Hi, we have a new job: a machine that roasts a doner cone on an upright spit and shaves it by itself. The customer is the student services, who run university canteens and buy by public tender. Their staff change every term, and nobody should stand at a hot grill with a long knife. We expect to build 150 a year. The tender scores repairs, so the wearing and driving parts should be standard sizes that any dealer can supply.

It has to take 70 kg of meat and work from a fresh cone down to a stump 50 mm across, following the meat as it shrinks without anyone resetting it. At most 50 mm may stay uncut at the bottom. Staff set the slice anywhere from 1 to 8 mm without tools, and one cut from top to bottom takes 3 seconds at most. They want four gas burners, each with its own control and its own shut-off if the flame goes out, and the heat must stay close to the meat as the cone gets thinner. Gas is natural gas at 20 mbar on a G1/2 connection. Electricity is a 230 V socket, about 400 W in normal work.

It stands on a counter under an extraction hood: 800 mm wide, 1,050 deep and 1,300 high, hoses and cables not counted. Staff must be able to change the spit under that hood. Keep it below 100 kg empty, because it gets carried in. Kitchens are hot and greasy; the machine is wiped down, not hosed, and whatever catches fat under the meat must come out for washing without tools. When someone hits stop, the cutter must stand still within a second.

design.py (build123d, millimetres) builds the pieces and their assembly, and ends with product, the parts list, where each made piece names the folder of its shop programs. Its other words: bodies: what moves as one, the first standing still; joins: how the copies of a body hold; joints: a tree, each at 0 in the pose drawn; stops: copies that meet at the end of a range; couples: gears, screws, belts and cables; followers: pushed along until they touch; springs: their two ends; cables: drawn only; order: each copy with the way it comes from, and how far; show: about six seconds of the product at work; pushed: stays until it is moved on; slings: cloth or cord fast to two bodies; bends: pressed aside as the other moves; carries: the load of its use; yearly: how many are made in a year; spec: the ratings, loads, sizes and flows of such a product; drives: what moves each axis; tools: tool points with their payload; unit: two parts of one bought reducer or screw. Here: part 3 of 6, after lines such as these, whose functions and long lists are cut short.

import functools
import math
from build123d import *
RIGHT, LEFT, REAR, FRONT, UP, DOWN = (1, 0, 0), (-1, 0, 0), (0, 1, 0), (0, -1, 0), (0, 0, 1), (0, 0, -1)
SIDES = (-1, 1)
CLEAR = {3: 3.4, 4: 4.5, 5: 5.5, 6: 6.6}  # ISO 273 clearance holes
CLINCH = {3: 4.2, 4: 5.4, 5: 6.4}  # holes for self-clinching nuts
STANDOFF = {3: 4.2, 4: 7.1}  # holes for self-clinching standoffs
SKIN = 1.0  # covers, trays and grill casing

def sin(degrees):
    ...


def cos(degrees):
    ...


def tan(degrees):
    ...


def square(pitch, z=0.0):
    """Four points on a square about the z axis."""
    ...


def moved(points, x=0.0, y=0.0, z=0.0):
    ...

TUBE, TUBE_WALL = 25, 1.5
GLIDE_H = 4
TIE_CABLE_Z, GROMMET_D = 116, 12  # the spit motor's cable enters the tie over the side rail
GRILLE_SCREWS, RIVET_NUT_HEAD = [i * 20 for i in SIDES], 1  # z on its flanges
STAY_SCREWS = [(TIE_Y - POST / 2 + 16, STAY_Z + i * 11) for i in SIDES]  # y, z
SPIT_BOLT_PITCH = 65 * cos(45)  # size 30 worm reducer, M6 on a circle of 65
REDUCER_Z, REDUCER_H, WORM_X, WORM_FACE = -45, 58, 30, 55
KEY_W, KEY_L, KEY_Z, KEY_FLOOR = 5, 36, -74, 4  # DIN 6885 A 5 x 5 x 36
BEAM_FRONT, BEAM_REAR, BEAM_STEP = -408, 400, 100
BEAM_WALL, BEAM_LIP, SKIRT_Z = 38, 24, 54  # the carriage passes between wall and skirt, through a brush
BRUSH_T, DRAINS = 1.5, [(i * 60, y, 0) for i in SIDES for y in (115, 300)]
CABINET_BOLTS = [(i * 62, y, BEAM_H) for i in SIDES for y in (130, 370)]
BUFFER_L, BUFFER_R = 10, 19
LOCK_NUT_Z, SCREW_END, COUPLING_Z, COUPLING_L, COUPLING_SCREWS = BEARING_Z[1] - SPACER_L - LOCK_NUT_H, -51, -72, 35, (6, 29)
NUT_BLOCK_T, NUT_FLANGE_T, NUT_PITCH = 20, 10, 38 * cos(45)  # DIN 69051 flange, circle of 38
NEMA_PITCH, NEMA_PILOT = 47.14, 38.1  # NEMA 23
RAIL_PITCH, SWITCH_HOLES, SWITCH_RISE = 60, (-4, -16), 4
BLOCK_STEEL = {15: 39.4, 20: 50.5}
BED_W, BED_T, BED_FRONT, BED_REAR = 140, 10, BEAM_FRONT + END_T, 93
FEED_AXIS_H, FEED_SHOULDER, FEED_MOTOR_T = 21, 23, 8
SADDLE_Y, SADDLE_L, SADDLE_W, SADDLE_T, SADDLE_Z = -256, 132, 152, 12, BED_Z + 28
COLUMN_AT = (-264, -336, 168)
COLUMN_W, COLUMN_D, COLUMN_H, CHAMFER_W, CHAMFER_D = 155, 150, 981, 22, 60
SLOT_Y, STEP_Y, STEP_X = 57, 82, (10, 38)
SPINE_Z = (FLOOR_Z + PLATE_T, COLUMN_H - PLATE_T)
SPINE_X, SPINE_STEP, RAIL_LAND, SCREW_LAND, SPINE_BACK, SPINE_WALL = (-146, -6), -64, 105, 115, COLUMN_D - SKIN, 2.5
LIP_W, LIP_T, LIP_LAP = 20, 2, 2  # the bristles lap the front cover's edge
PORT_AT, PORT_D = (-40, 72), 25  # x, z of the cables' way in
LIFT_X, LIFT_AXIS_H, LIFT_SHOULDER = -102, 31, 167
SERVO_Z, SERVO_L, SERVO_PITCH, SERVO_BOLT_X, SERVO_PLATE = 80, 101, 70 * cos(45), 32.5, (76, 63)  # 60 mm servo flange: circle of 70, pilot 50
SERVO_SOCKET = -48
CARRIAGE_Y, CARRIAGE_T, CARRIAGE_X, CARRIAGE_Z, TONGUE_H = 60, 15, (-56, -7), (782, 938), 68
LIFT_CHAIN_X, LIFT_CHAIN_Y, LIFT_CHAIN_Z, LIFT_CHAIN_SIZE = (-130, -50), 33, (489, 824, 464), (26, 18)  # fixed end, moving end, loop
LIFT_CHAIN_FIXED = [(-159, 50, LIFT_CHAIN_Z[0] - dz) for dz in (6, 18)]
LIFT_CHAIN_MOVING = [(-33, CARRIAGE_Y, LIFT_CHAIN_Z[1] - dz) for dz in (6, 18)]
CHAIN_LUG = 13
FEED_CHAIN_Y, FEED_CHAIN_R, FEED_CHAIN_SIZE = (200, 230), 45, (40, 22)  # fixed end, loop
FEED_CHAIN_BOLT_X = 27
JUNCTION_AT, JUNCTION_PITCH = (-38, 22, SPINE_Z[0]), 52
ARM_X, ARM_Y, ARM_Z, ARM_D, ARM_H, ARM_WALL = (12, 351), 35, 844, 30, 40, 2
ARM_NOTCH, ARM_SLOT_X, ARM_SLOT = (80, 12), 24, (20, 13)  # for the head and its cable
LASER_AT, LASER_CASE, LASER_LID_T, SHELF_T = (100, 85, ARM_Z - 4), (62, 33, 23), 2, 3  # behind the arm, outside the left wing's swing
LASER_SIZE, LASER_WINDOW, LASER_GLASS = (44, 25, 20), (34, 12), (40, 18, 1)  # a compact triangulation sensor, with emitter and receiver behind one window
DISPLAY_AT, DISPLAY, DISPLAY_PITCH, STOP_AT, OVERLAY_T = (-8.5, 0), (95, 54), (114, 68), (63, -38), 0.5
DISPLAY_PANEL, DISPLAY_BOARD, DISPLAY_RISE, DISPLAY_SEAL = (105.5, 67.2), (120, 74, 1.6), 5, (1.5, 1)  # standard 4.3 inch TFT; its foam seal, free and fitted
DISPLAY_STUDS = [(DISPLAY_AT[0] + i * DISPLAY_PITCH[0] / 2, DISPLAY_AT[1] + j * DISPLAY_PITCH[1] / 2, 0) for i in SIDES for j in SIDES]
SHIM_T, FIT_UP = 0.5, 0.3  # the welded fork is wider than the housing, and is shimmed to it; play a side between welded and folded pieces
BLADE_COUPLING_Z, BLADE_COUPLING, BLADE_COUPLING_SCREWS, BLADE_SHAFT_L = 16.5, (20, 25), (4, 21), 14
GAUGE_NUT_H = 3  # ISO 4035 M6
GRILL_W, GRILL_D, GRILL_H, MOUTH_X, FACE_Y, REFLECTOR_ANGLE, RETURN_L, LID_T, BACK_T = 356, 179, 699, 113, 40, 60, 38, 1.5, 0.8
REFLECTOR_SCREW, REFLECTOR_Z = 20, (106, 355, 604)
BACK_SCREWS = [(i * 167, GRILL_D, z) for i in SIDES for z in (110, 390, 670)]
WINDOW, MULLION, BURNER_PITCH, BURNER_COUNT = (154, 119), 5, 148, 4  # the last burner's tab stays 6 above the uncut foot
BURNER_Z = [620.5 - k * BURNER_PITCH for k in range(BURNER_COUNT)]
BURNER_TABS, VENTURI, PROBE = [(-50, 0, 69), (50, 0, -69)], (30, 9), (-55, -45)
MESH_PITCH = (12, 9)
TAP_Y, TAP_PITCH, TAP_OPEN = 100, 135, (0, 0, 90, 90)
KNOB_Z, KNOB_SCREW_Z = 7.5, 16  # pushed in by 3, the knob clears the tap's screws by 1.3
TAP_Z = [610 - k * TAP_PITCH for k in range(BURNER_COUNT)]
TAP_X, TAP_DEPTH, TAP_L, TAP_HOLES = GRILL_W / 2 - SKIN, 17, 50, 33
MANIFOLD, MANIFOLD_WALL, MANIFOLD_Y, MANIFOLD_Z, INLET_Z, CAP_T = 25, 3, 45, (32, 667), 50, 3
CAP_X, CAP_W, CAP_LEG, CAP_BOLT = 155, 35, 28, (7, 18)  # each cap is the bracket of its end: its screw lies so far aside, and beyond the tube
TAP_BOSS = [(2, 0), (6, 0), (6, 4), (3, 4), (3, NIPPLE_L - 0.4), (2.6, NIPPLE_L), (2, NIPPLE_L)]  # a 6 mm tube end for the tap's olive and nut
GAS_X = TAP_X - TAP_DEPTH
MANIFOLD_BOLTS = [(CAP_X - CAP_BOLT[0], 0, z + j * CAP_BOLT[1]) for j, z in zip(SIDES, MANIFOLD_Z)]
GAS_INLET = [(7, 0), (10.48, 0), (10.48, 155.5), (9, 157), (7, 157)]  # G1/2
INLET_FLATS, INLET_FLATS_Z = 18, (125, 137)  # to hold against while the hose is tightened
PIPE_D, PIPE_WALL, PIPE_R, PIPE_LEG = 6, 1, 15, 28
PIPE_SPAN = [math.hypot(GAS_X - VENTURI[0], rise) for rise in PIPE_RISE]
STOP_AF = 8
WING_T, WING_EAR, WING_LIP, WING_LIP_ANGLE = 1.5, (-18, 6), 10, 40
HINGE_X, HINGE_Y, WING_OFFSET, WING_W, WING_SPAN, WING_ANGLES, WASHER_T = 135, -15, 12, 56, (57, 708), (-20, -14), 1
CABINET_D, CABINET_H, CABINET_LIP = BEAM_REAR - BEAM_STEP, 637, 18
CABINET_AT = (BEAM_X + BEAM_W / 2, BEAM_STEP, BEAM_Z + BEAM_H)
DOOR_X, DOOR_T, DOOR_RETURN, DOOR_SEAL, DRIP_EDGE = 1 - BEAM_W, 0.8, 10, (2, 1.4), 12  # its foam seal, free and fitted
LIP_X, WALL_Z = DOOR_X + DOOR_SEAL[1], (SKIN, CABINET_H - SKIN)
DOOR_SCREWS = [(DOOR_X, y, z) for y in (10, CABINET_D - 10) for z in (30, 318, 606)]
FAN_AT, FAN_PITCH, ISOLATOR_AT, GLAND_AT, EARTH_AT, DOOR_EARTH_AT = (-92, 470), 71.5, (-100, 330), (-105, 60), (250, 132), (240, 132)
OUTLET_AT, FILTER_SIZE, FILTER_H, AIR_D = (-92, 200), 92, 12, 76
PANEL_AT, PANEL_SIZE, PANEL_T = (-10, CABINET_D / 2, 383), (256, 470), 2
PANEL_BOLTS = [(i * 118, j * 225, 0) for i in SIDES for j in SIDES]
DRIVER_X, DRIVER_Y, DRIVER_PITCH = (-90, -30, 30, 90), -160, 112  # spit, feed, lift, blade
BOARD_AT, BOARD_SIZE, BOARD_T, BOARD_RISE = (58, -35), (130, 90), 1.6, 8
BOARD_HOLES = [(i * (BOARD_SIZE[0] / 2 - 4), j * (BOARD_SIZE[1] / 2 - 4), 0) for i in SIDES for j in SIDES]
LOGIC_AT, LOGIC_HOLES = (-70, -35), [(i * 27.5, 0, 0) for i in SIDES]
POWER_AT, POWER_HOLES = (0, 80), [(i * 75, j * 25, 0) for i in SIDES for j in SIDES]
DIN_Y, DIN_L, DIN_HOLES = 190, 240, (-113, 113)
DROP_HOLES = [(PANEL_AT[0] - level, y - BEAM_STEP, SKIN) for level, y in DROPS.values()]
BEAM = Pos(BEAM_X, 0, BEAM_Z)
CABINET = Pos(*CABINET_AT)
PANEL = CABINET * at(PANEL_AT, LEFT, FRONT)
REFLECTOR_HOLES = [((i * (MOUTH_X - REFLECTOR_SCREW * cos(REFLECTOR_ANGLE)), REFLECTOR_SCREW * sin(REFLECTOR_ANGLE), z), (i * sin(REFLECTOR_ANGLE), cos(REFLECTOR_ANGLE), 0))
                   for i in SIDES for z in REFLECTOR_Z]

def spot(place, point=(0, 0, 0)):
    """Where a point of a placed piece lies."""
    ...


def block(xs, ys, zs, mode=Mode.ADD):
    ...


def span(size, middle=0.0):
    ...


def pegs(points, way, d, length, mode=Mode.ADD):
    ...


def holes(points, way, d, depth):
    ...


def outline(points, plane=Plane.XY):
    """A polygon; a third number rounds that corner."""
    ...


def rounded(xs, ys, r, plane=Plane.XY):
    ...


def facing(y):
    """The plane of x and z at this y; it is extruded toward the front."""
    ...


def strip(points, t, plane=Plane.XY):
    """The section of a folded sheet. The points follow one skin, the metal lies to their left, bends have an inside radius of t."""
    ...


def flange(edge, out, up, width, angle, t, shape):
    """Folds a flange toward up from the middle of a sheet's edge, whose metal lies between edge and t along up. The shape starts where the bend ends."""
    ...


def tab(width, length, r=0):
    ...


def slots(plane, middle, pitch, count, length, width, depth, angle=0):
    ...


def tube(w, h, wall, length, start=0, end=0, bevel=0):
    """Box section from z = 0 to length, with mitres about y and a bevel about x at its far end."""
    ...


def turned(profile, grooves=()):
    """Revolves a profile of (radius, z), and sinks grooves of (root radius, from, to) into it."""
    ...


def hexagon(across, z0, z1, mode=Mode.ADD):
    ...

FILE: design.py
def grill_side():
    half = GRILL_W / 2
    with BuildPart() as side:
        extrude(strip([(MOUTH_X - RETURN_L * cos(REFLECTOR_ANGLE), RETURN_L * sin(REFLECTOR_ANGLE)), (MOUTH_X, 0), (half, 0), (half, GRILL_D), (half - 20, GRILL_D)], SKIN), amount=GRILL_H)
        for point, way in REFLECTOR_HOLES[len(REFLECTOR_Z):]:
            holes([point], way, CLINCH[4], SKIN + 0.1)
        holes([p for p in BACK_SCREWS if p[0] > 0], FRONT, CLINCH[4], SKIN)
    return side.part


def make_right_grill_side():
    with BuildPart() as side:
        add(grill_side())
        holes([(TAP_X, TAP_Y, z) for z in TAP_Z], RIGHT, 12.5, SKIN)
        holes([(TAP_X, TAP_Y + i * TAP_HOLES / 2, z) for z in TAP_Z for i in SIDES], RIGHT, CLEAR[4], SKIN)
        extrude(rounded(span(24, GAS_X), span(24, INLET_Z), 3, facing(GRILL_D)), amount=SKIN, mode=Mode.SUBTRACT)  # the gas inlet
        holes(MANIFOLD_BOLTS, REAR, CLEAR[5], SKIN)
    return side.part


def make_left_grill_side():
    with BuildPart() as side:
        add(mirror(grill_side(), Plane.YZ, mode=Mode.PRIVATE))
    return side.part


def make_grill_lid():
    half = GRILL_W / 2
    right = [(MOUTH_X - (FACE_Y - 2) / tan(REFLECTOR_ANGLE) - 2, FACE_Y - 2), (MOUTH_X - 2, 0), (HINGE_X - 7, 0), (HINGE_X - 7, HINGE_Y - 7, 6.5), (HINGE_X + 7, HINGE_Y - 7, 6.5), (HINGE_X + 7, 0), (half, 0, 2), (half, GRILL_D, 2)]
    with BuildPart() as lid:
        extrude(outline(right + [(-p[0], *p[1:]) for p in right[::-1]]), amount=LID_T)
        slots(Plane.XY, (0, 110), (30, 1), (9, 1), 90, 10, LID_T, 90)  # flue
        holes([(i * HINGE_X, HINGE_Y, 0) for i in SIDES], UP, 5.2, LID_T)
    return lid.part


def make_burner_panel():
    corner = MOUTH_X - FACE_Y / tan(REFLECTOR_ANGLE) - SKIN / sin(REFLECTOR_ANGLE)
    edge = (corner + 42 * cos(REFLECTOR_ANGLE), FACE_Y - 42 * sin(REFLECTOR_ANGLE))
    with BuildPart() as panel:
        extrude(strip([(-edge[0], edge[1]), (-corner, FACE_Y), (corner, FACE_Y), edge], SKIN, Plane.XY.offset(0.5)), amount=GRILL_H - 1)
        for z in BURNER_Z:
            for xs in ((-WINDOW[0] / 2, -MULLION / 2), (MULLION / 2, WINDOW[0] / 2)):
                extrude(rounded(xs, span(WINDOW[1], z), 2, facing(FACE_Y + SKIN)), amount=SKIN, mode=Mode.SUBTRACT)
            holes(moved(BURNER_TABS, y=FACE_Y, z=z), REAR, 4, SKIN)  # pressed studs
        for point, way in REFLECTOR_HOLES:
            holes([point], tuple(-v for v in way), CLEAR[4], SKIN + 0.1)
    return panel.part


def make_grill_back():
    with BuildPart() as back:
        extrude(rounded(span(GRILL_W - 4 * SKIN), (0.5, GRILL_H - 0.5), 2, Plane.XZ), amount=-BACK_T)
        holes(moved(BACK_SCREWS, y=-GRILL_D), REAR, CLEAR[4], BACK_T)
        holes([(GAS_X, 0, INLET_Z)], REAR, 21.5, BACK_T)  # it steadies the inlet against the hose
        for z in (90, GRILL_H - 70):
            slots(Plane.XZ, (0, z), (90, 20), (3, 3), 70, 8, BACK_T)  # vents
    return back.part


WING_TABS = (WASHER_T, GRILL_H + LID_T + WASHER_T)  # undersides of the two pivot tabs


def make_right_wing():
    """About its hinge; it points to the front, and its sheet lies toward the spit."""
    (low, high), (front, rear), x = WING_SPAN, WING_EAR, -WING_OFFSET - WING_T
    foot, head = WING_TABS[0] + 2 * WING_T, WING_TABS[1] - WING_T
    middle, length = (front + rear) / 2, WING_OFFSET + 7 - WING_T
    ear = [(rear, 0, 0), (front, 0, 0), (-rear, length, 5), (rear, length, 5)]
    with BuildPart() as wing:
        extrude(outline([(rear, foot), (rear, head), (front - 3, head), (front - 3, high, 3), (-WING_W, high), (-WING_W, low), (front - 6, low, 5), (front - 6, foot, 3)], Plane.YZ.offset(x)), amount=WING_T)
        flange((x, -WING_W, (low + high) / 2), FRONT, RIGHT, high - low, WING_LIP_ANGLE, WING_T, tab(high - low, WING_LIP, 7))
        for j, z in zip(SIDES, (foot, head)):
            flange((x, middle, z), (0, 0, j), RIGHT, rear - front, 90, WING_T, [(j * (y - middle), out, r) for y, out, r in ear])
        holes([(0, 0, z) for z in WING_TABS], UP, 5.2, WING_T)
    return wing.part


def make_left_wing():
    with BuildPart() as wing:
        add(mirror(make_right_wing(), Plane.YZ, mode=Mode.PRIVATE))
    return wing.part


def make_manifold():
    with BuildPart() as manifold:
        tube(MANIFOLD, MANIFOLD, MANIFOLD_WALL, MANIFOLD_Z[1] - MANIFOLD_Z[0])
        holes([(0, MANIFOLD / 2, z - MANIFOLD_Z[0]) for z in TAP_Z], FRONT, 6, MANIFOLD_WALL)  # under the bosses
        holes([(0, MANIFOLD / 2, INLET_Z - MANIFOLD_Z[0])], FRONT, 12.5, MANIFOLD_WALL)
    return manifold.part


def make_tap_boss():
    with BuildPart() as boss:
        turned(TAP_BOSS)
    return boss.part


def make_manifold_cap():
    with BuildPart() as cap:
        extrude(strip([(SKIN, CAP_LEG), (SKIN, 0), (MANIFOLD_Y + MANIFOLD / 2, 0)], CAP_T, Plane.YZ), amount=CAP_W / 2, both=True)
        holes([(i * CAP_BOLT[0], SKIN, CAP_BOLT[1]) for i in SIDES], REAR, CLINCH[5], CAP_T)  # one for each end of the tube
    return cap.part


def make_gas_inlet():
    with BuildPart() as inlet:
        turned(GAS_INLET)
        for i in SIDES:
            block((i * INLET_FLATS / 2, i * INLET_FLATS), span(INLET_FLATS), INLET_FLATS_Z, Mode.SUBTRACT)
    return inlet.part


def gas_pipe(width):
    """A U from the tap, at the origin, to the burner; its legs lie along z."""
    top = PIPE_LEG + PIPE_R
    with BuildLine() as path:
        FilletPolyline((0, 0, 0), (0, 0, top), (width, 0, top), (width, 0, 0), radius=PIPE_R)
    with BuildSketch() as section:
        Circle(PIPE_D / 2)
        Circle(PIPE_D / 2 - PIPE_WALL, mode=Mode.SUBTRACT)
    sweep(section.sketch, path.wire())


def make_long_gas_pipe():
    with BuildPart() as pipe:
        gas_pipe(PIPE_SPAN[0])
    return pipe.part


def make_short_gas_pipe():
    with BuildPart() as pipe:
        gas_pipe(PIPE_SPAN[1])
    return pipe.part


# ======== Cabinet
FEED_CHAIN_X = COLUMN_AT[0] + PORT_AT[0]
FEED_CHAIN_Z = COLUMN_AT[2] + PORT_AT[1]
CHAIN_WINDOW, WIPER_T = (FEED_CHAIN_X - CABINET_AT[0], 0, FEED_CHAIN_Z - CABINET_AT[2]), 2
FEED_CHAIN_FIXED = [(FEED_CHAIN_X - CABINET_AT[0] - FEED_CHAIN_BOLT_X, FEED_CHAIN_Y[0] - CABINET_AT[1] + dy, SKIN) for dy in (7, 21)]


def cabinet_wall():
    """The outer skin of back, sides and the two lips that the door seals on."""
    return [(LIP_X, CABINET_LIP), (LIP_X, 0), (0, 0), (0, CABINET_D), (LIP_X, CABINET_D), (LIP_X, CABINET_D - CABINET_LIP)]


def make_cabinet():
    with BuildPart() as cabinet:
        extrude(strip(cabinet_wall(), SKIN, Plane.XY.offset(WALL_Z[0])), amount=WALL_Z[1] - WALL_Z[0])
        holes(moved(DOOR_SCREWS, x=DOOR_SEAL[1]), RIGHT, CLINCH[4], SKIN)
        extrude(rounded(span(FEED_CHAIN_SIZE[0] + 8, CHAIN_WINDOW[0]), span(FEED_CHAIN_SIZE[1] + 8, CHAIN_WINDOW[2]), 3, facing(SKIN)), amount=SKIN, mode=Mode.SUBTRACT)
        holes([(0, y - CABINET_AT[1], z - CABINET_AT[2]) for y, z in STAY_SCREWS], LEFT, CLEAR[4], SKIN)
        holes([(0, *spot(CABINET.inverse() * PANEL, p)[1:]) for p in PANEL_BOLTS], LEFT, STANDOFF[4], SKIN)
        holes([(0, *EARTH_AT)], LEFT, 5, SKIN)  # pressed stud
        for (x, z), d in ((ISOLATOR_AT, 22.3), (GLAND_AT, 20.3), (FAN_AT, AIR_D), (OUTLET_AT, AIR_D)):
            holes([(x, CABINET_D, z)], FRONT, d, SKIN)
        holes([(x + p[0], CABINET_D, z + p[1]) for x, z in (FAN_AT, OUTLET_AT) for p in square(FAN_PITCH)], FRONT, CLEAR[4], SKIN)
    return cabinet.part


def make_cabinet_floor():
    with BuildPart() as floor:
        extrude(rounded((LIP_X, 0), (0, CABINET_D), 2 * SKIN), amount=SKIN)
        holes([spot(CABINET.inverse() * BEAM, p) for p in CABINET_BOLTS], UP, CLEAR[5], SKIN)
        holes(FEED_CHAIN_FIXED, DOWN, CLINCH[4], SKIN)
        holes(DROP_HOLES, DOWN, GROMMET_D, SKIN)
    return floor.part


def make_cabinet_roof():
    """It overhangs the door, and ends in a drip edge."""
    eaves = DOOR_X - DOOR_T - 2 * SKIN
    with BuildPart() as roof:
        extrude(strip([(0, CABINET_H), (eaves, CABINET_H), (eaves, CABINET_H - DRIP_EDGE)], SKIN, facing(CABINET_D + 2)), amount=CABINET_D + 4)
    return roof.part


def make_cabinet_sill():
    with BuildPart() as sill:
        block((0, SKIN), (CABINET_LIP, CABINET_D - CABINET_LIP), span(CABINET_LIP))
    return sill.part


def make_chain_wiper():
    width, height = FEED_CHAIN_SIZE
    with BuildPart() as wiper:
        extrude(rounded(span(width + 24), span(height + 24), 4, Plane.XZ), amount=WIPER_T)
        block(span(width), (-WIPER_T, 0), span(height), Mode.SUBTRACT)
    return wiper.part


def make_cabinet_door():
    front, rear = -DOOR_T - FIT_UP, CABINET_D + DOOR_T + FIT_UP
    with BuildPart() as door:
        extrude(strip([(DOOR_RETURN, rear), (-DOOR_T, rear), (-DOOR_T, front), (DOOR_RETURN, front)], DOOR_T, Plane.XY.offset(SKIN)), amount=CABINET_H - 4 * SKIN)
        holes(moved(DOOR_SCREWS, x=-DOOR_X) + [(0, *DOOR_EARTH_AT)], LEFT, CLEAR[4], DOOR_T)
    return door.part


DRIVER_HOLES = [(x, DRIVER_Y + j * DRIVER_PITCH / 2, 0) for x in DRIVER_X for j in SIDES]
PANEL_NUTS = DRIVER_HOLES + [(x, DIN_Y, 0) for x in DIN_HOLES]


def make_mounting_panel():
    with BuildPart() as panel:
        extrude(rounded(span(PANEL_SIZE[0]), span(PANEL_SIZE[1]), 4), amount=-PANEL_T)
        holes(PANEL_BOLTS + moved(POWER_HOLES, *POWER_AT), DOWN, CLEAR[4], PANEL_T)
        holes(moved(LOGIC_HOLES, *LOGIC_AT), DOWN, CLEAR[3], PANEL_T)
        holes(PANEL_NUTS, DOWN, CLINCH[4], PANEL_T)
        holes(moved(BOARD_HOLES, *BOARD_AT), DOWN, STANDOFF[3], PANEL_T)
    return panel.part


def make_controller_board():
    with BuildPart() as board:
        block(span(BOARD_SIZE[0]), span(BOARD_SIZE[1]), (0, BOARD_T))
        holes(BOARD_HOLES, UP, 3.2, BOARD_T)
    return board.part


# ======== Bought: standard fasteners and bearings
CAP_HEAD = {3: 5.5, 4: 7, 5: 8.5, 6: 10}
BUTTON_HEAD = {3: (5.7, 1.65), 4: (7.6, 2.2), 5: (9.5, 2.75), 6: (10.5, 3.3)}
HEX_KEY = {3: 2.5, 4: 3, 5: 4, 6: 5}
NUTS = {"ISO4032 M3": (5.5, 2.4), "ISO4032 M4": (7, 3.2), "ISO4032 M5": (8, 4.7), "ISO4032 M6": (10, 5.2), "ISO4035 M6": (10, GAUGE_NUT_H), "ISO4032 M12": (18, 10.8), "ISO4035 M12x1.5": (18, 6)}
BEARINGS = {"6000": (10, 26, 8), "6001": (12, 28, 8), "6005": (25, 47, 12)}


def ring(bore, outside, z0, z1, mode=Mode.ADD):
    revolve(rounded((bore / 2, outside / 2), (z0, z1), 0, Plane.XZ), Axis.Z, mode=mode)

@functools.cache
def standard(spec):
    kind, size = spec.split()
    d, length = (*(float(v) for v in size.lstrip("M").split("x")), 0)[:2]
    with BuildPart() as part:
        if spec in NUTS:
            hexagon(NUTS[spec][0], 0, NUTS[spec][1])
            holes([(0, 0, 0)], UP, d, 12)
        elif kind == "ISO4762":
            turned([(0, -length), (d / 2, -length), (d / 2, 0), (CAP_HEAD[d] / 2, 0), (CAP_HEAD[d] / 2, d), (0, d)])
            hexagon(HEX_KEY[d], 0.45 * d, d, Mode.SUBTRACT)
        elif kind == "ISO7380":
            head, high = BUTTON_HEAD[d]
            turned([(0, -length), (d / 2, -length), (d / 2, 0), (head / 2, 0), (head / 2, 0.2 * high), (0.39 * head, 0.68 * high), (0.22 * head, high), (0, high)])
            hexagon(0.6 * d, 0.4 * high, high, Mode.SUBTRACT)
        elif kind == "ISO4017":
            hexagon(d + 3, 0, 0.7 * d)
            pegs([(0, 0, 0)], DOWN, d, length)
        elif kind == "ISO10642":
            turned([(0, -length), (d / 2, -length), (d / 2, -0.62 * d), (1.12 * d, 0), (0, 0)])
            hexagon(0.6 * d, -0.4 * d, 0, Mode.SUBTRACT)
        elif kind == "ISO4026":
            pegs([(0, 0, 0)], DOWN, d, length)
            hexagon(d / 2, -d / 2, 0, Mode.SUBTRACT)
        elif kind in ("STUD", "ISO2338"):
            pegs([(0, 0, 0)], UP, d, length)
        elif kind == "STANDOFF":
            ring(d, STANDOFF[d], 0, length)
        elif kind == "CLINCH":
            ring(d, {3: 6.3, 4: 7.9, 5: 8.7}[d], 0, 1.5 if d == 3 else 2)
            ring(d, CLINCH[d], -0.9, 0)
        else:  # plain and wave washers
            ring(5.3, 10, 0, 0.5 if kind == "DIN137" else WASHER_T)
    return part.part


@functools.cache
def make_ring(bore, outside, width):
    with BuildPart() as part:
        ring(bore, outside, 0, width)
    return part.part


def make_inner_ring(name):
    bore, outside, width = BEARINGS[name]
    return make_ring(bore, bore + 0.32 * (outside - bore), width)


def make_outer_ring(name):
    bore, outside, width = BEARINGS[name]
    return make_ring(bore + 0.32 * (outside - bore) + 0.6, outside, width)


def make_taper_cup():  # 32005
    with BuildPart() as cup:
        turned([(19.5, 0), (23.5, 0), (23.5, 11.5), (22, 11.5)])
    return cup.part


def make_taper_cone():  # 32005, with its rollers
    with BuildPart() as cone:
        turned([(12.5, 0), (16, 0), (16, 1), (19.68, 1), (21.96, 11.5), (18, 13.5), (18, 15), (12.5, 15)])
    return cone.part


@functools.cache
def make_seal(shaft, outside):
    with BuildPart() as seal:
        turned([(outside / 2, 0), (outside / 2, 7), (shaft / 2 + 1, 7), (shaft / 2 - 0.1, 3.5), (shaft / 2 + 1, 2), (shaft / 2 + 2, 5), (outside / 2 - 1.5, 5), (outside / 2 - 1.5, 0)])
    return seal.part


@functools.cache
def make_circlip(groove, outside, t):  # DIN 471
    with BuildPart() as clip:
        ring(groove, outside, -t, 0)
        block((0, outside), (-1, 1), (-t, 0), Mode.SUBTRACT)
    return clip.part


def make_key():
    with BuildPart() as key:
        with BuildSketch(Plane.YZ):
            SlotOverall(KEY_L, KEY_W, rotation=90)
        extrude(amount=KEY_W)
    return key.part


@functools.cache
def make_tube_plug():
    with BuildPart() as plug:
        extrude(rounded(span(TUBE), span(TUBE), 2), amount=-GLIDE_H)
        extrude(rounded(span(TUBE - 2 * TUBE_WALL), span(TUBE - 2 * TUBE_WALL), 1), amount=12)
    return plug.part


def make_wrapped_bush():  # ISO 3547, 8 x 10 x 12
    with BuildPart() as bush:
        turned([(4.2, 0), (4.8, 0), (5, 0.6), (5, 11.4), (4.8, 12), (4.2, 12), (4, 11.8), (4, 0.2)])
    return bush.part


@functools.cache
def make_grommet(hole, bore, panel, outside):
    """The panel lies below z = 0."""
    with BuildPart() as grommet:
        turned([(bore / 2, 2, 0.4), (outside / 2, 2, 0.8), (outside / 2, 0, 0.8), (hole / 2, 0), (hole / 2, -panel), (outside / 2, -panel, 0.8), (outside / 2, -panel - 2, 0.8), (bore / 2, -panel - 2, 0.4)])
    return grommet.part


def make_port_liner():
    r, length = PORT_D / 2, SPINE_BACK - RAIL_LAND
    with BuildPart() as liner:
        turned([(r - 1, -length), (r - 0.05, -length), (r - 0.05, 0), (r + 0.9, 0), (r + 0.9, SKIN), (r - 1, SKIN, 0.5)])
    return liner.part


def make_arm_bush():
    length = CARRIAGE_Y - ARM_Y - ARM_D / 2 + ARM_WALL
    with BuildPart() as bush:
        with BuildSketch(Plane.XZ):
            SlotOverall(ARM_SLOT[0] - 0.1, ARM_SLOT[1] - 0.1)
            SlotOverall(ARM_SLOT[0] - 2, ARM_SLOT[1] - 2, mode=Mode.SUBTRACT)
        extrude(amount=length)
    return bush.part


def make_lip_strip():
    """A strip brush across the column's slot."""
    zs = (SKIN, COLUMN_H - SKIN)
    with BuildPart() as lip:
        block((0, LIP_W), (STEP_Y - LIP_T, STEP_Y), zs)
        block((0, BRUSH_T), (SLOT_Y - LIP_LAP, STEP_Y), zs)
        block((0, BRUSH_T), (0, CARRIAGE_Y + CARRIAGE_T), span(TONGUE_H, ARM_Z), Mode.SUBTRACT)
    return lip.part


def make_beam_brush():
    """The same across a slot of the beam"""
    with BuildPart() as brush:
        block(span(BRUSH_T), (BED_FRONT + 1, BEAM_STEP - 1), (BEAM_WALL - LIP_LAP, SKIRT_Z + 12))
        block(span(BRUSH_T), span(SADDLE_L, SADDLE_Y), (0, SADDLE_Z + SADDLE_T), Mode.SUBTRACT)
    return brush.part


def make_door_seal():
    with BuildPart() as seal:
        extrude(rounded((2, CABINET_D - 2), (2, CABINET_H - 4), 2, Plane.YZ), amount=-DOOR_SEAL[0])
        extrude(rounded((CABINET_LIP - 1, CABINET_D - CABINET_LIP + 1), (CABINET_LIP, CABINET_H - CABINET_LIP), 2, Plane.YZ), amount=-DOOR_SEAL[0], mode=Mode.SUBTRACT)
        holes(moved(DOOR_SCREWS, x=-DOOR_X), LEFT, CLEAR[4], DOOR_SEAL[0])
    return seal.part


def make_display_seal():
    with BuildPart() as seal:
        for (w, h), mode in ((DISPLAY_PANEL, Mode.ADD), (DISPLAY, Mode.SUBTRACT)):
            block(span(w, DISPLAY_AT[0]), span(h, DISPLAY_AT[1]), (-DISPLAY_SEAL[0], 0), mode)
    return seal.part


@functools.cache
def make_locking_nut(d, across, height):
    with BuildPart() as nut:
        hexagon(across, 0, height)
        holes([(0, 0, 0)], UP, d, height)
    return nut.part


@functools.cache
def make_rivet_nut():
    with BuildPart() as nut:
        turned([(2.35, RIVET_NUT_HEAD), (4.5, RIVET_NUT_HEAD), (4.5, 0), (2.98, 0), (2.98, -9.6), (2.6, -10), (2, -10), (2, -5.5), (2.35, -5.5)])
    return nut.part


def make_levelling_foot():
    with BuildPart() as foot:
        turned([(0, 0), (32, 0, 3), (37, 16, 12), (32, 38, 8), (12, 40), (6, 40), (6, 66), (0, 66)])
        hexagon(19, 40, 46)
    return foot.part


def make_stop_post():
    with BuildPart() as post:
        hexagon(STOP_AF, 0, 30)
        holes([(0, 0, 30)], DOWN, 5, 10)
        pegs([(0, 0, 0)], DOWN, 5, 8)
    return post.part


def make_thumb_screw():
    with BuildPart() as screw:
        turned([(0, 0), (3, 0), (3, 17), (6, 17), (6, 25), (11, 25), (11, 35, 2), (0, 35)])
    return screw.part


# ======== Bought: guides, screws and motors
RAILS = {15: dict(high=15, waist=11, hole=(4.5, 7.5, 5.3), top=28, gap=4.3, wide=34, long=(61.4, BLOCK_STEEL[15]), pitch=(26, 26), thread=(4, 5)),
         20: dict(high=17.5, waist=15, hole=(6, 9.5, 8.5), top=30, gap=4.6, wide=44, long=(77.5, BLOCK_STEEL[20]), pitch=(36, 32), thread=(5, 6.5))}


def rail_section(size, play):
    w, n, h = size / 2 + play, RAILS[size]["waist"] / 2 + play, RAILS[size]["high"]
    half = [(w, -play), (w, 0.45 * h), (n, 0.58 * h), (n, 0.68 * h), (w, 0.8 * h), (w, h + play)]
    return outline(half + [(-y, z) for y, z in half[::-1]], Plane.YZ)


@functools.cache
def make_guide_rail(size, length):
    hole, head, sink = RAILS[size]["hole"]
    count = (length - 12) // RAIL_PITCH + 1
    points = [((k - (count - 1) / 2) * RAIL_PITCH, 0, RAILS[size]["high"]) for k in range(count)]
    with BuildPart() as rail:
        extrude(rail_section(size, 0), amount=length / 2, both=True)
        holes(points, DOWN, hole, size)
        holes(points, DOWN, head, sink)
    return rail.part


def block_holes(size):
    along, across = RAILS[size]["pitch"]
    return [(i * along / 2, j * across / 2, RAILS[size]["top"]) for i in SIDES for j in SIDES]


@functools.cache
def make_guide_block(size):
    guide = RAILS[size]
    with BuildPart() as carriage:
        block(span(guide["long"][1]), span(guide["wide"]), (guide["gap"], guide["top"]))
        block(span(guide["long"][0]), span(guide["wide"] - 1), (guide["gap"], guide["top"] - 1))
        extrude(rail_section(size, 0.05), amount=guide["long"][0], both=True, mode=Mode.SUBTRACT)
        holes(block_holes(size), DOWN, *guide["thread"])
    return carriage.part


FEED_THREAD, LIFT_THREAD = FEED_SHOULDER - BED_FRONT, SPINE_Z[1] - LIFT_SHOULDER


def make_ball_screw(thread):
    with BuildPart() as screw:
        turned([(0, SCREW_END), (5, SCREW_END), (5, -36), (6, -36), (6, 0), (7.2, 0), (8, 0.8), (8, thread - 0.8), (7.2, thread), (5, thread), (5, thread + 11), (0, thread + 11)], [(4.8, thread + 8, thread + 9.1)])
        block((4.5, 6), span(10), (SCREW_END, -38), Mode.SUBTRACT)
    return screw.part


def make_ball_nut(length):
    """Its flange seats on z = 0."""
    with BuildPart() as nut:
        pegs([(0, 0, 0)], UP, 48, NUT_FLANGE_T)
        block(span(48), span(40), (0, NUT_FLANGE_T), Mode.INTERSECT)
        pegs([(0, 0, 0)], DOWN, 28, length - NUT_FLANGE_T)
        holes([(0, 0, NUT_FLANGE_T)], DOWN, 16.4, length)
        holes(square(NUT_PITCH), UP, 5.5, NUT_FLANGE_T)
    return nut.part


def make_coupling(bore):
    with BuildPart() as coupling:
        turned([(bore / 2, 0), (15, 0), (15, COUPLING_L), (5, COUPLING_L), (5, 18), (bore / 2, 18)], [(14, 15, 20)])
        holes([(0, 0, z) for z in COUPLING_SCREWS], RIGHT, 4, 16)
    return coupling.part


def make_blade_coupling():
    d, length = BLADE_COUPLING
    with BuildPart() as coupling:
        turned([(4, 0), (d / 2, 0), (d / 2, length), (4, length)], [(d / 2 - 1, length / 2 - 2, length / 2 + 2)])
        holes([(0, 0, z) for z in BLADE_COUPLING_SCREWS], REAR, 3, d)
    return coupling.part


@functools.cache
def make_buffer():
    with BuildPart() as buffer:
        turned([(0, -8), (2, -8), (2, 0), (5, 0), (5, BUFFER_L), (0, BUFFER_L)])
    return buffer.part


def motor_body(side, length, flange_t, pitch, hole, pilot, shaft):
    """Square flange on z = 0, body below it with a relief at each corner for the screws."""
    extrude(rounded(span(side), span(side), 4), amount=-length)
    for x, y, _ in square(side):
        extrude(rounded(span(2 * (side - pitch) + 1.5, x), span(2 * (side - pitch) + 1.5, y), 4, Plane.XY.offset(-flange_t)), amount=-length, mode=Mode.SUBTRACT)
    pegs([(0, 0, 0)], UP, *pilot)
    holes(square(pitch), DOWN, hole, flange_t)
    holes([(0, 0, pilot[1])], DOWN, shaft + 0.1, pilot[1] + 30.1)


@functools.cache
def make_motor_shaft(d, out, flat):
    with BuildPart() as shaft:
        pegs([(0, 0, -30)], UP, d, out + 30)
        block((flat, d), span(d), (2.2 if d < 10 else 5, out), Mode.SUBTRACT)
    return shaft.part


STEPPER_L, ENCODER_L, SOCKET_L, NEMA_FLANGE_T, SERVO_FLANGE_T, BLADE_MOTOR_L = 76, 18, 10, 5, 8, 73


def make_stepper(length):
    with BuildPart() as motor:
        motor_body(56.4, length, NEMA_FLANGE_T, NEMA_PITCH, 5.1, (NEMA_PILOT, 1.6), 8)
        pegs([(0, 0, -length)], DOWN, 14, SOCKET_L)  # keyed M12 socket
    return motor.part


def make_servo():
    with BuildPart() as motor:
        motor_body(60, SERVO_L, SERVO_FLANGE_T, SERVO_PITCH, 5.5, (50, 3), 14)
        block(span(22), (30, 38), span(20, SERVO_SOCKET))  # hybrid socket for power, brake and encoder
    return motor.part


def make_blade_motor():
    with BuildPart() as motor:
        motor_body(56.4, BLADE_MOTOR_L, NEMA_FLANGE_T, NEMA_PITCH, 4.5, (25, 2), 8)
        block(span(12), (-39, -28), (-18, -6))  # plug
    return motor.part


WORM_Z = -REDUCER_H / 2


def make_reducer_case():
    with BuildPart() as case:
        extrude(rounded((-40, 57), span(80), 8), amount=-REDUCER_H)
        pegs([(0, 0, 0)], UP, 55, 2.5)
        pegs([(WORM_X, 40, WORM_Z)], REAR, 44, WORM_FACE - 40)
        extrude(rounded(span(57, WORM_X), span(57, WORM_Z), 5, facing(WORM_FACE)), amount=9)
        holes([(0, 0, 2.5)], DOWN, 25.1, REDUCER_H + 2.5)
        holes([(0, 0, WORM_Z - 7.6)], UP, 44, 15.2)
        holes([(WORM_X, WORM_FACE, WORM_Z)], FRONT, 16.1, 80)
        holes([(WORM_X, WORM_FACE, WORM_Z)], FRONT, NEMA_PILOT + 0.1, 2)
        holes(square(SPIT_BOLT_PITCH), DOWN, 6, 13)
        holes([(WORM_X + p[0], WORM_FACE, WORM_Z + p[1]) for p in square(NEMA_PITCH)], FRONT, 5, 9)
    return case.part


def make_reducer_wheel():
    with BuildPart() as wheel:
        ring(14, 25, -REDUCER_H, 2)
        ring(14, 43.4, WORM_Z - 7.5, WORM_Z + 7.5)
        block((0, 9.3), span(KEY_W + 0.02), (-REDUCER_H, 2), Mode.SUBTRACT)
    return wheel.part


def make_reducer_worm():
    """In the motor's frame; its bore has the shaft's flat."""
    with BuildPart() as worm:
        pegs([(0, 0, 2.5)], UP, 16, 77)
        add(make_motor_shaft(8.02, 22, 3.51), mode=Mode.SUBTRACT)
    return worm.part


@functools.cache
def make_limit_switch():
    with BuildPart() as switch:
        block(span(8), (0, 8), span(40))
        holes([(0, 0, z) for z in SWITCH_HOLES], REAR, 3.2, 8)
    return switch.part


def chain_links(plane, starts, turn, r, size, enclosed=False):
    """A drag chain whose two runs lie along the plane's x at y = -r and r, from starts to the loop about x = turn."""
    width, height = size
    for wall, mode in ((0, Mode.ADD), (2.5, Mode.SUBTRACT)):
        h = height / 2 - wall
        with BuildSketch(plane) as run:
            with BuildLine():
                Polyline((turn, -r - h), (starts[0], -r - h), (starts[0], h - r), (turn, h - r))
                ThreePointArc((turn, h - r), (turn + r - h, 0), (turn, r - h))
                Polyline((turn, r - h), (starts[1], r - h), (starts[1], r + h), (turn, r + h))
                ThreePointArc((turn, r + h), (turn + r + h, 0), (turn, -r - h))
            make_face()
        extrude(run.sketch, amount=width / 2 - wall, both=True, mode=mode)
    if not enclosed:
        with Locations(*[plane.location * Pos(x, r) for x in range(int(starts[1]) + 35, int(turn), 25)]):  # the gaps between its cross bars
            Box(13, height + 1, width - 5, mode=Mode.SUBTRACT)


def make_feed_chain():
    face, (fixed, loop) = COLUMN_AT[1] + COLUMN_D, FEED_CHAIN_Y
    bolts = moved(FEED_CHAIN_FIXED, *CABINET_AT)
    with BuildPart() as chain:
        chain_links(Plane((FEED_CHAIN_X, 0, FEED_CHAIN_Z - FEED_CHAIN_R), x_dir=REAR, z_dir=RIGHT), (fixed, face), loop, FEED_CHAIN_R, FEED_CHAIN_SIZE, True)
        for i in SIDES:
            block((FEED_CHAIN_X + i * 19, FEED_CHAIN_X + i * 33), (face, face + 3), span(FEED_CHAIN_SIZE[1], FEED_CHAIN_Z))
            holes([(FEED_CHAIN_X + i * FEED_CHAIN_BOLT_X, face, FEED_CHAIN_Z)], REAR, CLEAR[4], 3)
        block((FEED_CHAIN_X - 33, FEED_CHAIN_X - 19), (fixed, fixed + 28), (bolts[0][2], bolts[0][2] + 3))
        holes(bolts, UP, CLEAR[4], 3)
    return chain.part


def make_lift_chain():
    (left, right), (fixed, moving, loop) = LIFT_CHAIN_X, LIFT_CHAIN_Z
    with BuildPart() as chain:
        chain_links(Plane(((left + right) / 2, LIFT_CHAIN_Y, 0), x_dir=DOWN, z_dir=FRONT), (-fixed, -moving), -loop, (right - left) / 2, LIFT_CHAIN_SIZE)
        block((left - 35, left - 8), (45, 50), (fixed - 24, fixed))
        block((right + 8, right + 24), (45, CARRIAGE_Y), (moving - 24, moving))
        holes(LIFT_CHAIN_FIXED + LIFT_CHAIN_MOVING, FRONT, CLEAR[4], 20)
        holes(moved(LIFT_CHAIN_MOVING, y=-CHAIN_LUG), FRONT, 8, 2)
    return chain.part


# ======== Bought: gas parts
GAS_TAP_D = 10  # thread, major diameter
GAS_TAP_TUBE = 6  # tube that fits it, with olive and nut
GAS_TAP_L = 50  # length, inlet to outlet
GAS_TAP_PIPE = 17  # pipes' axis, behind the front plate
GAS_TAP_HOUSE = 24  # diameter of the housing
GAS_TAP_BACK = 32  # length of the housing, behind the front plate
GAS_TAP_FFD = 30  # length of the flame failure device behind it; 0 for none
GAS_TAP_TC = 8  # thermocouple's thread, M8x1
GAS_TAP_HOLES = 33  # between the two M4 screws
GAS_TAP_SPIN = 8  # spindle diameter
GAS_TAP_FLAT = 6.5  # spindle, across its flat
GAS_TAP_OUT = 22  # spindle's length before the front plate
GAS_TAP_PUSH = 3  # how far the spindle is pushed to turn it


def make_gas_tap_body():
    down = (Align.CENTER, Align.CENTER, Align.MAX)
    with BuildPart() as body:
        with BuildSketch():
            SlotOverall(GAS_TAP_HOLES + 10, 10)
            Circle(GAS_TAP_HOUSE / 2 + 0.5)
        extrude(amount=-4)
        Cylinder(GAS_TAP_HOUSE / 2, GAS_TAP_BACK, align=down)
        fillet(body.edges().group_by(Axis.Z)[0], 2)
        with Locations(Location((0, 0, -GAS_TAP_PIPE), (0, 90, 0))):
            Cylinder(GAS_TAP_D / 2 + 1.5, GAS_TAP_L - 18)
            Cylinder(GAS_TAP_D / 2, GAS_TAP_L)  # the two threads
            Cylinder(GAS_TAP_TUBE / 2, GAS_TAP_L, mode=Mode.SUBTRACT)  # the gas way, which the plug shuts
        with Locations((0, 0, -4)):
            Cylinder(GAS_TAP_SPIN / 2 + 2.05, GAS_TAP_PIPE + GAS_TAP_TUBE / 2 - 2, align=down, mode=Mode.SUBTRACT)  # the plug's seat
        with Locations((-GAS_TAP_HOLES / 2, 0), (GAS_TAP_HOLES / 2, 0)):
            Cylinder(2, 10, mode=Mode.SUBTRACT)
        Cylinder(GAS_TAP_SPIN / 2 + 0.1, 5, align=down, mode=Mode.SUBTRACT)
        if GAS_TAP_FFD:  # the flame failure device: magnet housing, then the thermocouple's socket
            with Locations((0, 0, -GAS_TAP_BACK)):
                Cylinder(0.38 * GAS_TAP_HOUSE, GAS_TAP_FFD - 7, align=down)
                Cylinder(6.5, GAS_TAP_FFD, align=down)
            with Locations((0, 0, -GAS_TAP_BACK - GAS_TAP_FFD)):
                Cylinder(GAS_TAP_TC / 2, 14, mode=Mode.SUBTRACT)
    return body.part


def make_gas_tap_plug():
    down = (Align.CENTER, Align.CENTER, Align.MAX)
    with BuildPart() as plug:
        with Locations((0, 0, -4)):
            Cylinder(GAS_TAP_SPIN / 2 + 2, GAS_TAP_PIPE + GAS_TAP_TUBE / 2 - 2, align=down)
            Cylinder(GAS_TAP_SPIN / 2 + 0.05, 4.5 + GAS_TAP_PUSH, align=down, mode=Mode.SUBTRACT)  # the spindle slides in it and turns it
        with Locations(Location((0, 0, -GAS_TAP_PIPE), (90, 0, 0))):
            Cylinder(GAS_TAP_TUBE / 4, 2 * GAS_TAP_SPIN, mode=Mode.SUBTRACT)  # the gas way, across the pipes when shut
    return plug.part


def make_gas_tap_spindle():
    with BuildPart() as spindle:
        with Locations((0, 0, -8)):
            Cylinder(GAS_TAP_SPIN / 2, GAS_TAP_OUT + 8, align=(Align.CENTER, Align.CENTER, Align.MIN))
        chamfer(spindle.edges().group_by(Axis.Z)[-1], 0.5)
        with Locations((0, GAS_TAP_FLAT - GAS_TAP_SPIN / 2, GAS_TAP_OUT)):  # the flat that turns the knob
            Box(GAS_TAP_SPIN, GAS_TAP_SPIN, 24, align=(Align.CENTER, Align.MIN, Align.CENTER), mode=Mode.SUBTRACT)
    return spindle.part


def make_gas_knob():
    with BuildPart() as knob:
        with BuildSketch(Plane.XY.offset(KNOB_Z)):
            SlotOverall(38, 25, rotation=90)
        with BuildSketch(Plane.XY.offset(34)):
            SlotOverall(34, 20, rotation=90)
        loft()
        fillet(knob.edges().group_by(Axis.Z)[-1], 3)
        holes([(0, 0, KNOB_Z)], UP, GAS_TAP_SPIN, 2.5)
        add(make_gas_tap_spindle(), mode=Mode.SUBTRACT)
        holes([(0, 0, KNOB_SCREW_Z)], REAR, 4, 20)  # M4 insert, onto the spindle's flat
    return knob.part


BURNER, BURNER_D, BURNER_INLET = (160, 125), 40, TAP_Y + TAP_L / 2 - FACE_Y - SKIN


@functools.cache
def make_burner():
    """From the back of the panel; y toward the rear."""
    x, z = VENTURI
    with BuildPart() as burner:
        block(span(BURNER[0]), (1, BURNER_D), span(BURNER[1]))
        block(span(BURNER[0] - 2), (20, BURNER_D - 1), span(BURNER[1] - 2), Mode.SUBTRACT)
        block(span(BURNER[0] - 6), (1, 20), span(BURNER[1] - 6), Mode.SUBTRACT)
        for p in BURNER_TABS:
            block(span(20, p[0]), (0, 2), span(12.6, p[2]))
            block(span(20, p[0]), (1, 2), span(6, 0.9 * p[2]))
        holes(BURNER_TABS, REAR, CLEAR[4], 2)
        pegs([(x, BURNER_D, z)], REAR, 26, 28)  # venturi
        pegs([(x, BURNER_D, z)], REAR, 10, BURNER_INLET - BURNER_D)  # M10 x 1 union
        holes([(x, BURNER_D - 1, z)], REAR, 22, 23)
        holes([(x, BURNER_D, z)], REAR, PIPE_D, BURNER_INLET)
        holes([(x, 53, z - 14)], UP, 12, 28)  # primary air
        pegs([(PROBE[0], BURNER_D, PROBE[1])], REAR, 10, 4)
        holes([(PROBE[0], 20, PROBE[1])], REAR, 6, 25)
    return burner.part


@functools.cache
def make_burner_plaque():
    with BuildPart() as plaque:
        block(span(BURNER[0] - 6), (8, 20), span(BURNER[1] - 6))
        holes([(PROBE[0], 8, PROBE[1])], REAR, 6.2, 12)
    return plaque.part


@functools.cache
def make_burner_mesh():
    (px, pz), (w, h) = MESH_PITCH, WINDOW
    eyes = [(i * px / 2, j * pz / 2) for i in range(-12, 13) for j in range(-12, 13) if (i + j) % 2 == 0]
    eye = Wire.make_polygon([(0.4 * px, 0), (0, 0.4 * pz), (-0.4 * px, 0), (0, -0.4 * pz)])
    with BuildPart() as mesh:
        extrude(facing(1) * Face(Wire.make_rect(*BURNER), [Pos(x, z) * eye for x, z in eyes]), amount=1, dir=FRONT, clean=False)
    return mesh.part


@functools.cache
def make_gas_jet():
    with BuildPart() as jet:
        hexagon(7, 0, 5)
        pegs([(0, 0, 0)], DOWN, 6, 6)
        holes([(0, 0, 5)], DOWN, 1.28, 11)
        holes([(0, 0, -6)], UP, 3.5, 9)
    return jet.part


@functools.cache
def make_union_nut():
    with BuildPart() as nut:
        hexagon(12, -7, 5)
        holes([(0, 0, -7)], UP, 10, 7)
        holes([(0, 0, 0)], UP, PIPE_D, 5)
    return nut.part


@functools.cache
def make_thermocouple():
    with BuildPart() as probe:
        hexagon(8, 0, 4)
        pegs([(0, 0, 0)], DOWN, 6, BURNER_D + 1)
    return probe.part


@functools.cache
def make_thermocouple_nut():
    with BuildPart() as nut:
        hexagon(9, 0, 5)
        pegs([(0, 0, 0)], DOWN, GAS_TAP_TC, 6)
    return nut.part


def make_lock_body():
    with BuildPart() as body:
        turned([(3.05, -9.2), (6, -9.2), (6, 0), (8, 0), (8, 44), (3.05, 44)])
        ring(12, 20, 0, 3)
    return body.part


def make_lock_plunger():
    with BuildPart() as plunger:
        turned([(0, -16), (2.3, -16), (2.98, -15), (2.98, 44), (8, 44), (8, 54), (14, 59), (14, 71, 3), (0, 71)])
        holes([(17 * cos(a), 17 * sin(a), 50) for a in range(0, 360, 60)], UP, 10, 22)
    return plunger.part


# ======== Bought: electrics
def make_touchscreen():
    """From the inside of the box's front."""
    x, y = DISPLAY_AT
    back = -DISPLAY_RISE - DISPLAY_BOARD[2]
    with BuildPart() as screen:
        block(span(DISPLAY_PANEL[0], x), span(DISPLAY_PANEL[1], y), (-DISPLAY_RISE, -DISPLAY_SEAL[1] - 1))
        block(span(DISPLAY_BOARD[0], x), span(DISPLAY_BOARD[1], y), (back, -DISPLAY_RISE))
        block(span(100, x), span(DISPLAY[1], y), (-16, back))
        holes(moved(DISPLAY_STUDS, z=back), UP, 3.3, DISPLAY_BOARD[2])
    return screen.part


def make_touch_glass():
    with BuildPart() as glass:
        block(span(DISPLAY_PANEL[0], DISPLAY_AT[0]), span(DISPLAY_PANEL[1], DISPLAY_AT[1]), (-DISPLAY_SEAL[1] - 1, -DISPLAY_SEAL[1]))
    return glass.part


EMERGENCY_STOP_D = 16  # threaded body in the hole
EMERGENCY_STOP_COLLAR = 20  # collar diameter
EMERGENCY_STOP_COLLAR_H = 5  # collar height
EMERGENCY_STOP_HEAD = 30  # mushroom head diameter
EMERGENCY_STOP_HEAD_H = 14  # head height
EMERGENCY_STOP_RISE = 27  # head's top above the panel, without a key
EMERGENCY_STOP_TRAVEL = 4  # travel to the latch
EMERGENCY_STOP_KEY_D = 0  # lock barrel in the head, 0 for twist release
EMERGENCY_STOP_PANEL = 2  # panel thickness that it is drawn for
EMERGENCY_STOP_MAX_PANEL = 3.5  # thickest panel
EMERGENCY_STOP_NUT = 20  # fixing ring diameter
EMERGENCY_STOP_NUT_H = 4  # fixing ring height
EMERGENCY_STOP_DEEP = 28  # depth behind the panel's front, without solder tabs
EMERGENCY_STOP_BLOCK_W = 8.8  # width of one contact block
EMERGENCY_STOP_BLOCK_L = 17.8  # length of the contact blocks
EMERGENCY_STOP_BLOCKS = 2  # contact blocks side by side
EMERGENCY_STOP_SCREW = 0  # head of a terminal screw, turned from behind (0: solder tabs)
EMERGENCY_STOP_TERM_W = 2.8  # solder tab's width (0: screw terminals)
EMERGENCY_STOP_TERM_T = 0.5  # solder tab's thickness
EMERGENCY_STOP_TERM_L = 6  # solder tab's length


def make_emergency_stop_body():
    with BuildPart() as body:
        Cylinder(EMERGENCY_STOP_COLLAR / 2, EMERGENCY_STOP_COLLAR_H, align=(Align.CENTER, Align.CENTER, Align.MIN))
        fillet(body.edges().group_by(Axis.Z)[-1], 1.2)
        Cylinder(EMERGENCY_STOP_D / 2, EMERGENCY_STOP_MAX_PANEL + EMERGENCY_STOP_NUT_H + 2, rotation=(180, 0, 0), align=(Align.CENTER, Align.CENTER, Align.MIN))
        with Locations((0, 0, EMERGENCY_STOP_COLLAR_H)):
            Cylinder(0.41 * EMERGENCY_STOP_D + 0.15, 2 * EMERGENCY_STOP_TRAVEL + 2, mode=Mode.SUBTRACT)  # the head's stem slides here
    return body.part


def make_emergency_stop_head():
    with BuildPart() as head:
        with Locations((0, 0, EMERGENCY_STOP_RISE - EMERGENCY_STOP_HEAD_H / 2)):
            Cylinder(EMERGENCY_STOP_HEAD / 2, EMERGENCY_STOP_HEAD_H)
        fillet(head.edges().group_by(Axis.Z)[-1], 0.5 * EMERGENCY_STOP_HEAD_H)
        fillet(head.edges().group_by(Axis.Z)[0], 1.5)
        with Locations((0, 0, EMERGENCY_STOP_COLLAR_H - 0.8)):
            Cylinder(0.41 * EMERGENCY_STOP_D, EMERGENCY_STOP_RISE - EMERGENCY_STOP_COLLAR_H - 2, align=(Align.CENTER, Align.CENTER, Align.MIN))
        if EMERGENCY_STOP_KEY_D:
            with Locations((0, 0, EMERGENCY_STOP_RISE - 1)):
                Cylinder(EMERGENCY_STOP_KEY_D / 2, 5, align=(Align.CENTER, Align.CENTER, Align.MIN))
            with Locations((0, 0, EMERGENCY_STOP_RISE + 4)):
                Box(2, 0.55 * EMERGENCY_STOP_KEY_D, 6, mode=Mode.SUBTRACT)  # keyway
        else:
            with BuildSketch(Plane.XY.offset(EMERGENCY_STOP_RISE)):  # arrows that show the way to turn
                for a in (0, 120, 240):
                    SlotArc(CenterArc((0, 0), 0.19 * EMERGENCY_STOP_HEAD, a, 60), 0.035 * EMERGENCY_STOP_HEAD)
                    with Locations(Location((0.19 * EMERGENCY_STOP_HEAD * math.cos(math.radians(a)), 0.19 * EMERGENCY_STOP_HEAD * math.sin(math.radians(a)), 0), (0, 0, a + 30))):
                        RegularPolygon(0.07 * EMERGENCY_STOP_HEAD, 3)
            extrude(amount=-0.7, mode=Mode.SUBTRACT)
    return head.part


def make_emergency_stop_nut():
    with BuildPart() as nut:
        with Locations((0, 0, -EMERGENCY_STOP_PANEL - EMERGENCY_STOP_NUT_H / 2)):
            Cylinder(EMERGENCY_STOP_NUT / 2, EMERGENCY_STOP_NUT_H)
            with PolarLocations(EMERGENCY_STOP_NUT / 2, 12):
                Cylinder(0.05 * EMERGENCY_STOP_NUT, EMERGENCY_STOP_NUT_H, mode=Mode.SUBTRACT)
            Cylinder(EMERGENCY_STOP_D / 2, EMERGENCY_STOP_NUT_H, mode=Mode.SUBTRACT)
    return nut.part


def make_emergency_stop_contacts():
    top = -EMERGENCY_STOP_MAX_PANEL - EMERGENCY_STOP_NUT_H - 2
    with BuildPart() as contacts:
        with Locations((0, 0, top - 3)):
            Box(EMERGENCY_STOP_COLLAR, EMERGENCY_STOP_COLLAR, 6)  # coupling on the body's end
        fillet(contacts.edges().filter_by(Axis.Z), 2)
        with Locations((0, 0, (top - 6 - EMERGENCY_STOP_DEEP) / 2)):
            with GridLocations(EMERGENCY_STOP_BLOCK_W, 0, EMERGENCY_STOP_BLOCKS, 1):
                Box(EMERGENCY_STOP_BLOCK_W - 0.3, EMERGENCY_STOP_BLOCK_L, EMERGENCY_STOP_DEEP + top - 6)
        if EMERGENCY_STOP_SCREW:
            with GridLocations(EMERGENCY_STOP_BLOCK_W, EMERGENCY_STOP_BLOCK_L, EMERGENCY_STOP_BLOCKS, 2):
                with Locations((0, 0, 8 - EMERGENCY_STOP_DEEP)):
                    Box(4.5, 12, 4.5, mode=Mode.SUBTRACT)  # the wire goes in at the block's end
            with GridLocations(EMERGENCY_STOP_BLOCK_W, EMERGENCY_STOP_BLOCK_L - 10, EMERGENCY_STOP_BLOCKS, 2):
                with Locations((0, 0, -EMERGENCY_STOP_DEEP)):
                    Cylinder(EMERGENCY_STOP_SCREW / 2 + 0.5, 6, mode=Mode.SUBTRACT)
                with Locations((0, 0, 2.2 - EMERGENCY_STOP_DEEP)):
                    Cylinder(EMERGENCY_STOP_SCREW / 2, 2.4)  # terminal screw, sunk
                with Locations((0, 0, 1 - EMERGENCY_STOP_DEEP)):
                    Box(EMERGENCY_STOP_SCREW, 1, 1.6, mode=Mode.SUBTRACT)
        else:
            with Locations((0, 0, -EMERGENCY_STOP_DEEP - EMERGENCY_STOP_TERM_L / 2)):
                with GridLocations(EMERGENCY_STOP_BLOCK_W, EMERGENCY_STOP_BLOCK_L - 1.6 * EMERGENCY_STOP_TERM_W, EMERGENCY_STOP_BLOCKS, 2):
                    Box(EMERGENCY_STOP_TERM_W, EMERGENCY_STOP_TERM_T, EMERGENCY_STOP_TERM_L)
    return contacts.part


def make_laser():
    long, wide, deep = LASER_SIZE
    with BuildPart() as laser:
        extrude(rounded(span(long), span(wide), 3.4, Plane.XY.offset(LASER_CASE[2])), amount=-deep)
    return laser.part


def make_laser_window():
    with BuildPart() as glass:
        block(span(LASER_GLASS[0]), (0, LASER_GLASS[2]), span(LASER_GLASS[1]))
    return glass.part


def make_junction():
    with BuildPart() as junction:
        block(span(JUNCTION_PITCH + 8), span(22), (0, 4))
        block(span(JUNCTION_PITCH - 8), span(22), (4, 16))
        holes([(i * JUNCTION_PITCH / 2, 0, 0) for i in SIDES], UP, CLEAR[3], 4)
    return junction.part


DRIVER_H, POWER_SIZE, LOGIC_SIZE, DIN_H = 75, (240, 115, 41), (99, 82, 30), 7.5


@functools.cache
def make_driver():
    with BuildPart() as driver:
        block(span(34), span(DRIVER_PITCH + 10), (0, 3))
        block((-17, 7), span(DRIVER_PITCH - 12), (3, DRIVER_H))
        for z in range(10, DRIVER_H, 12):  # heat sink
            block((7, 17), span(DRIVER_PITCH - 12), (z, z + 2))
        holes([(0, j * DRIVER_PITCH / 2, 0) for j in SIDES], UP, CLEAR[4], 3)
    return driver.part


def make_supply(length, width, height, threads, d):
    with BuildPart() as supply:
        block(span(length), span(width), (0, height))
        holes(threads, UP, d, 5)
    return supply.part
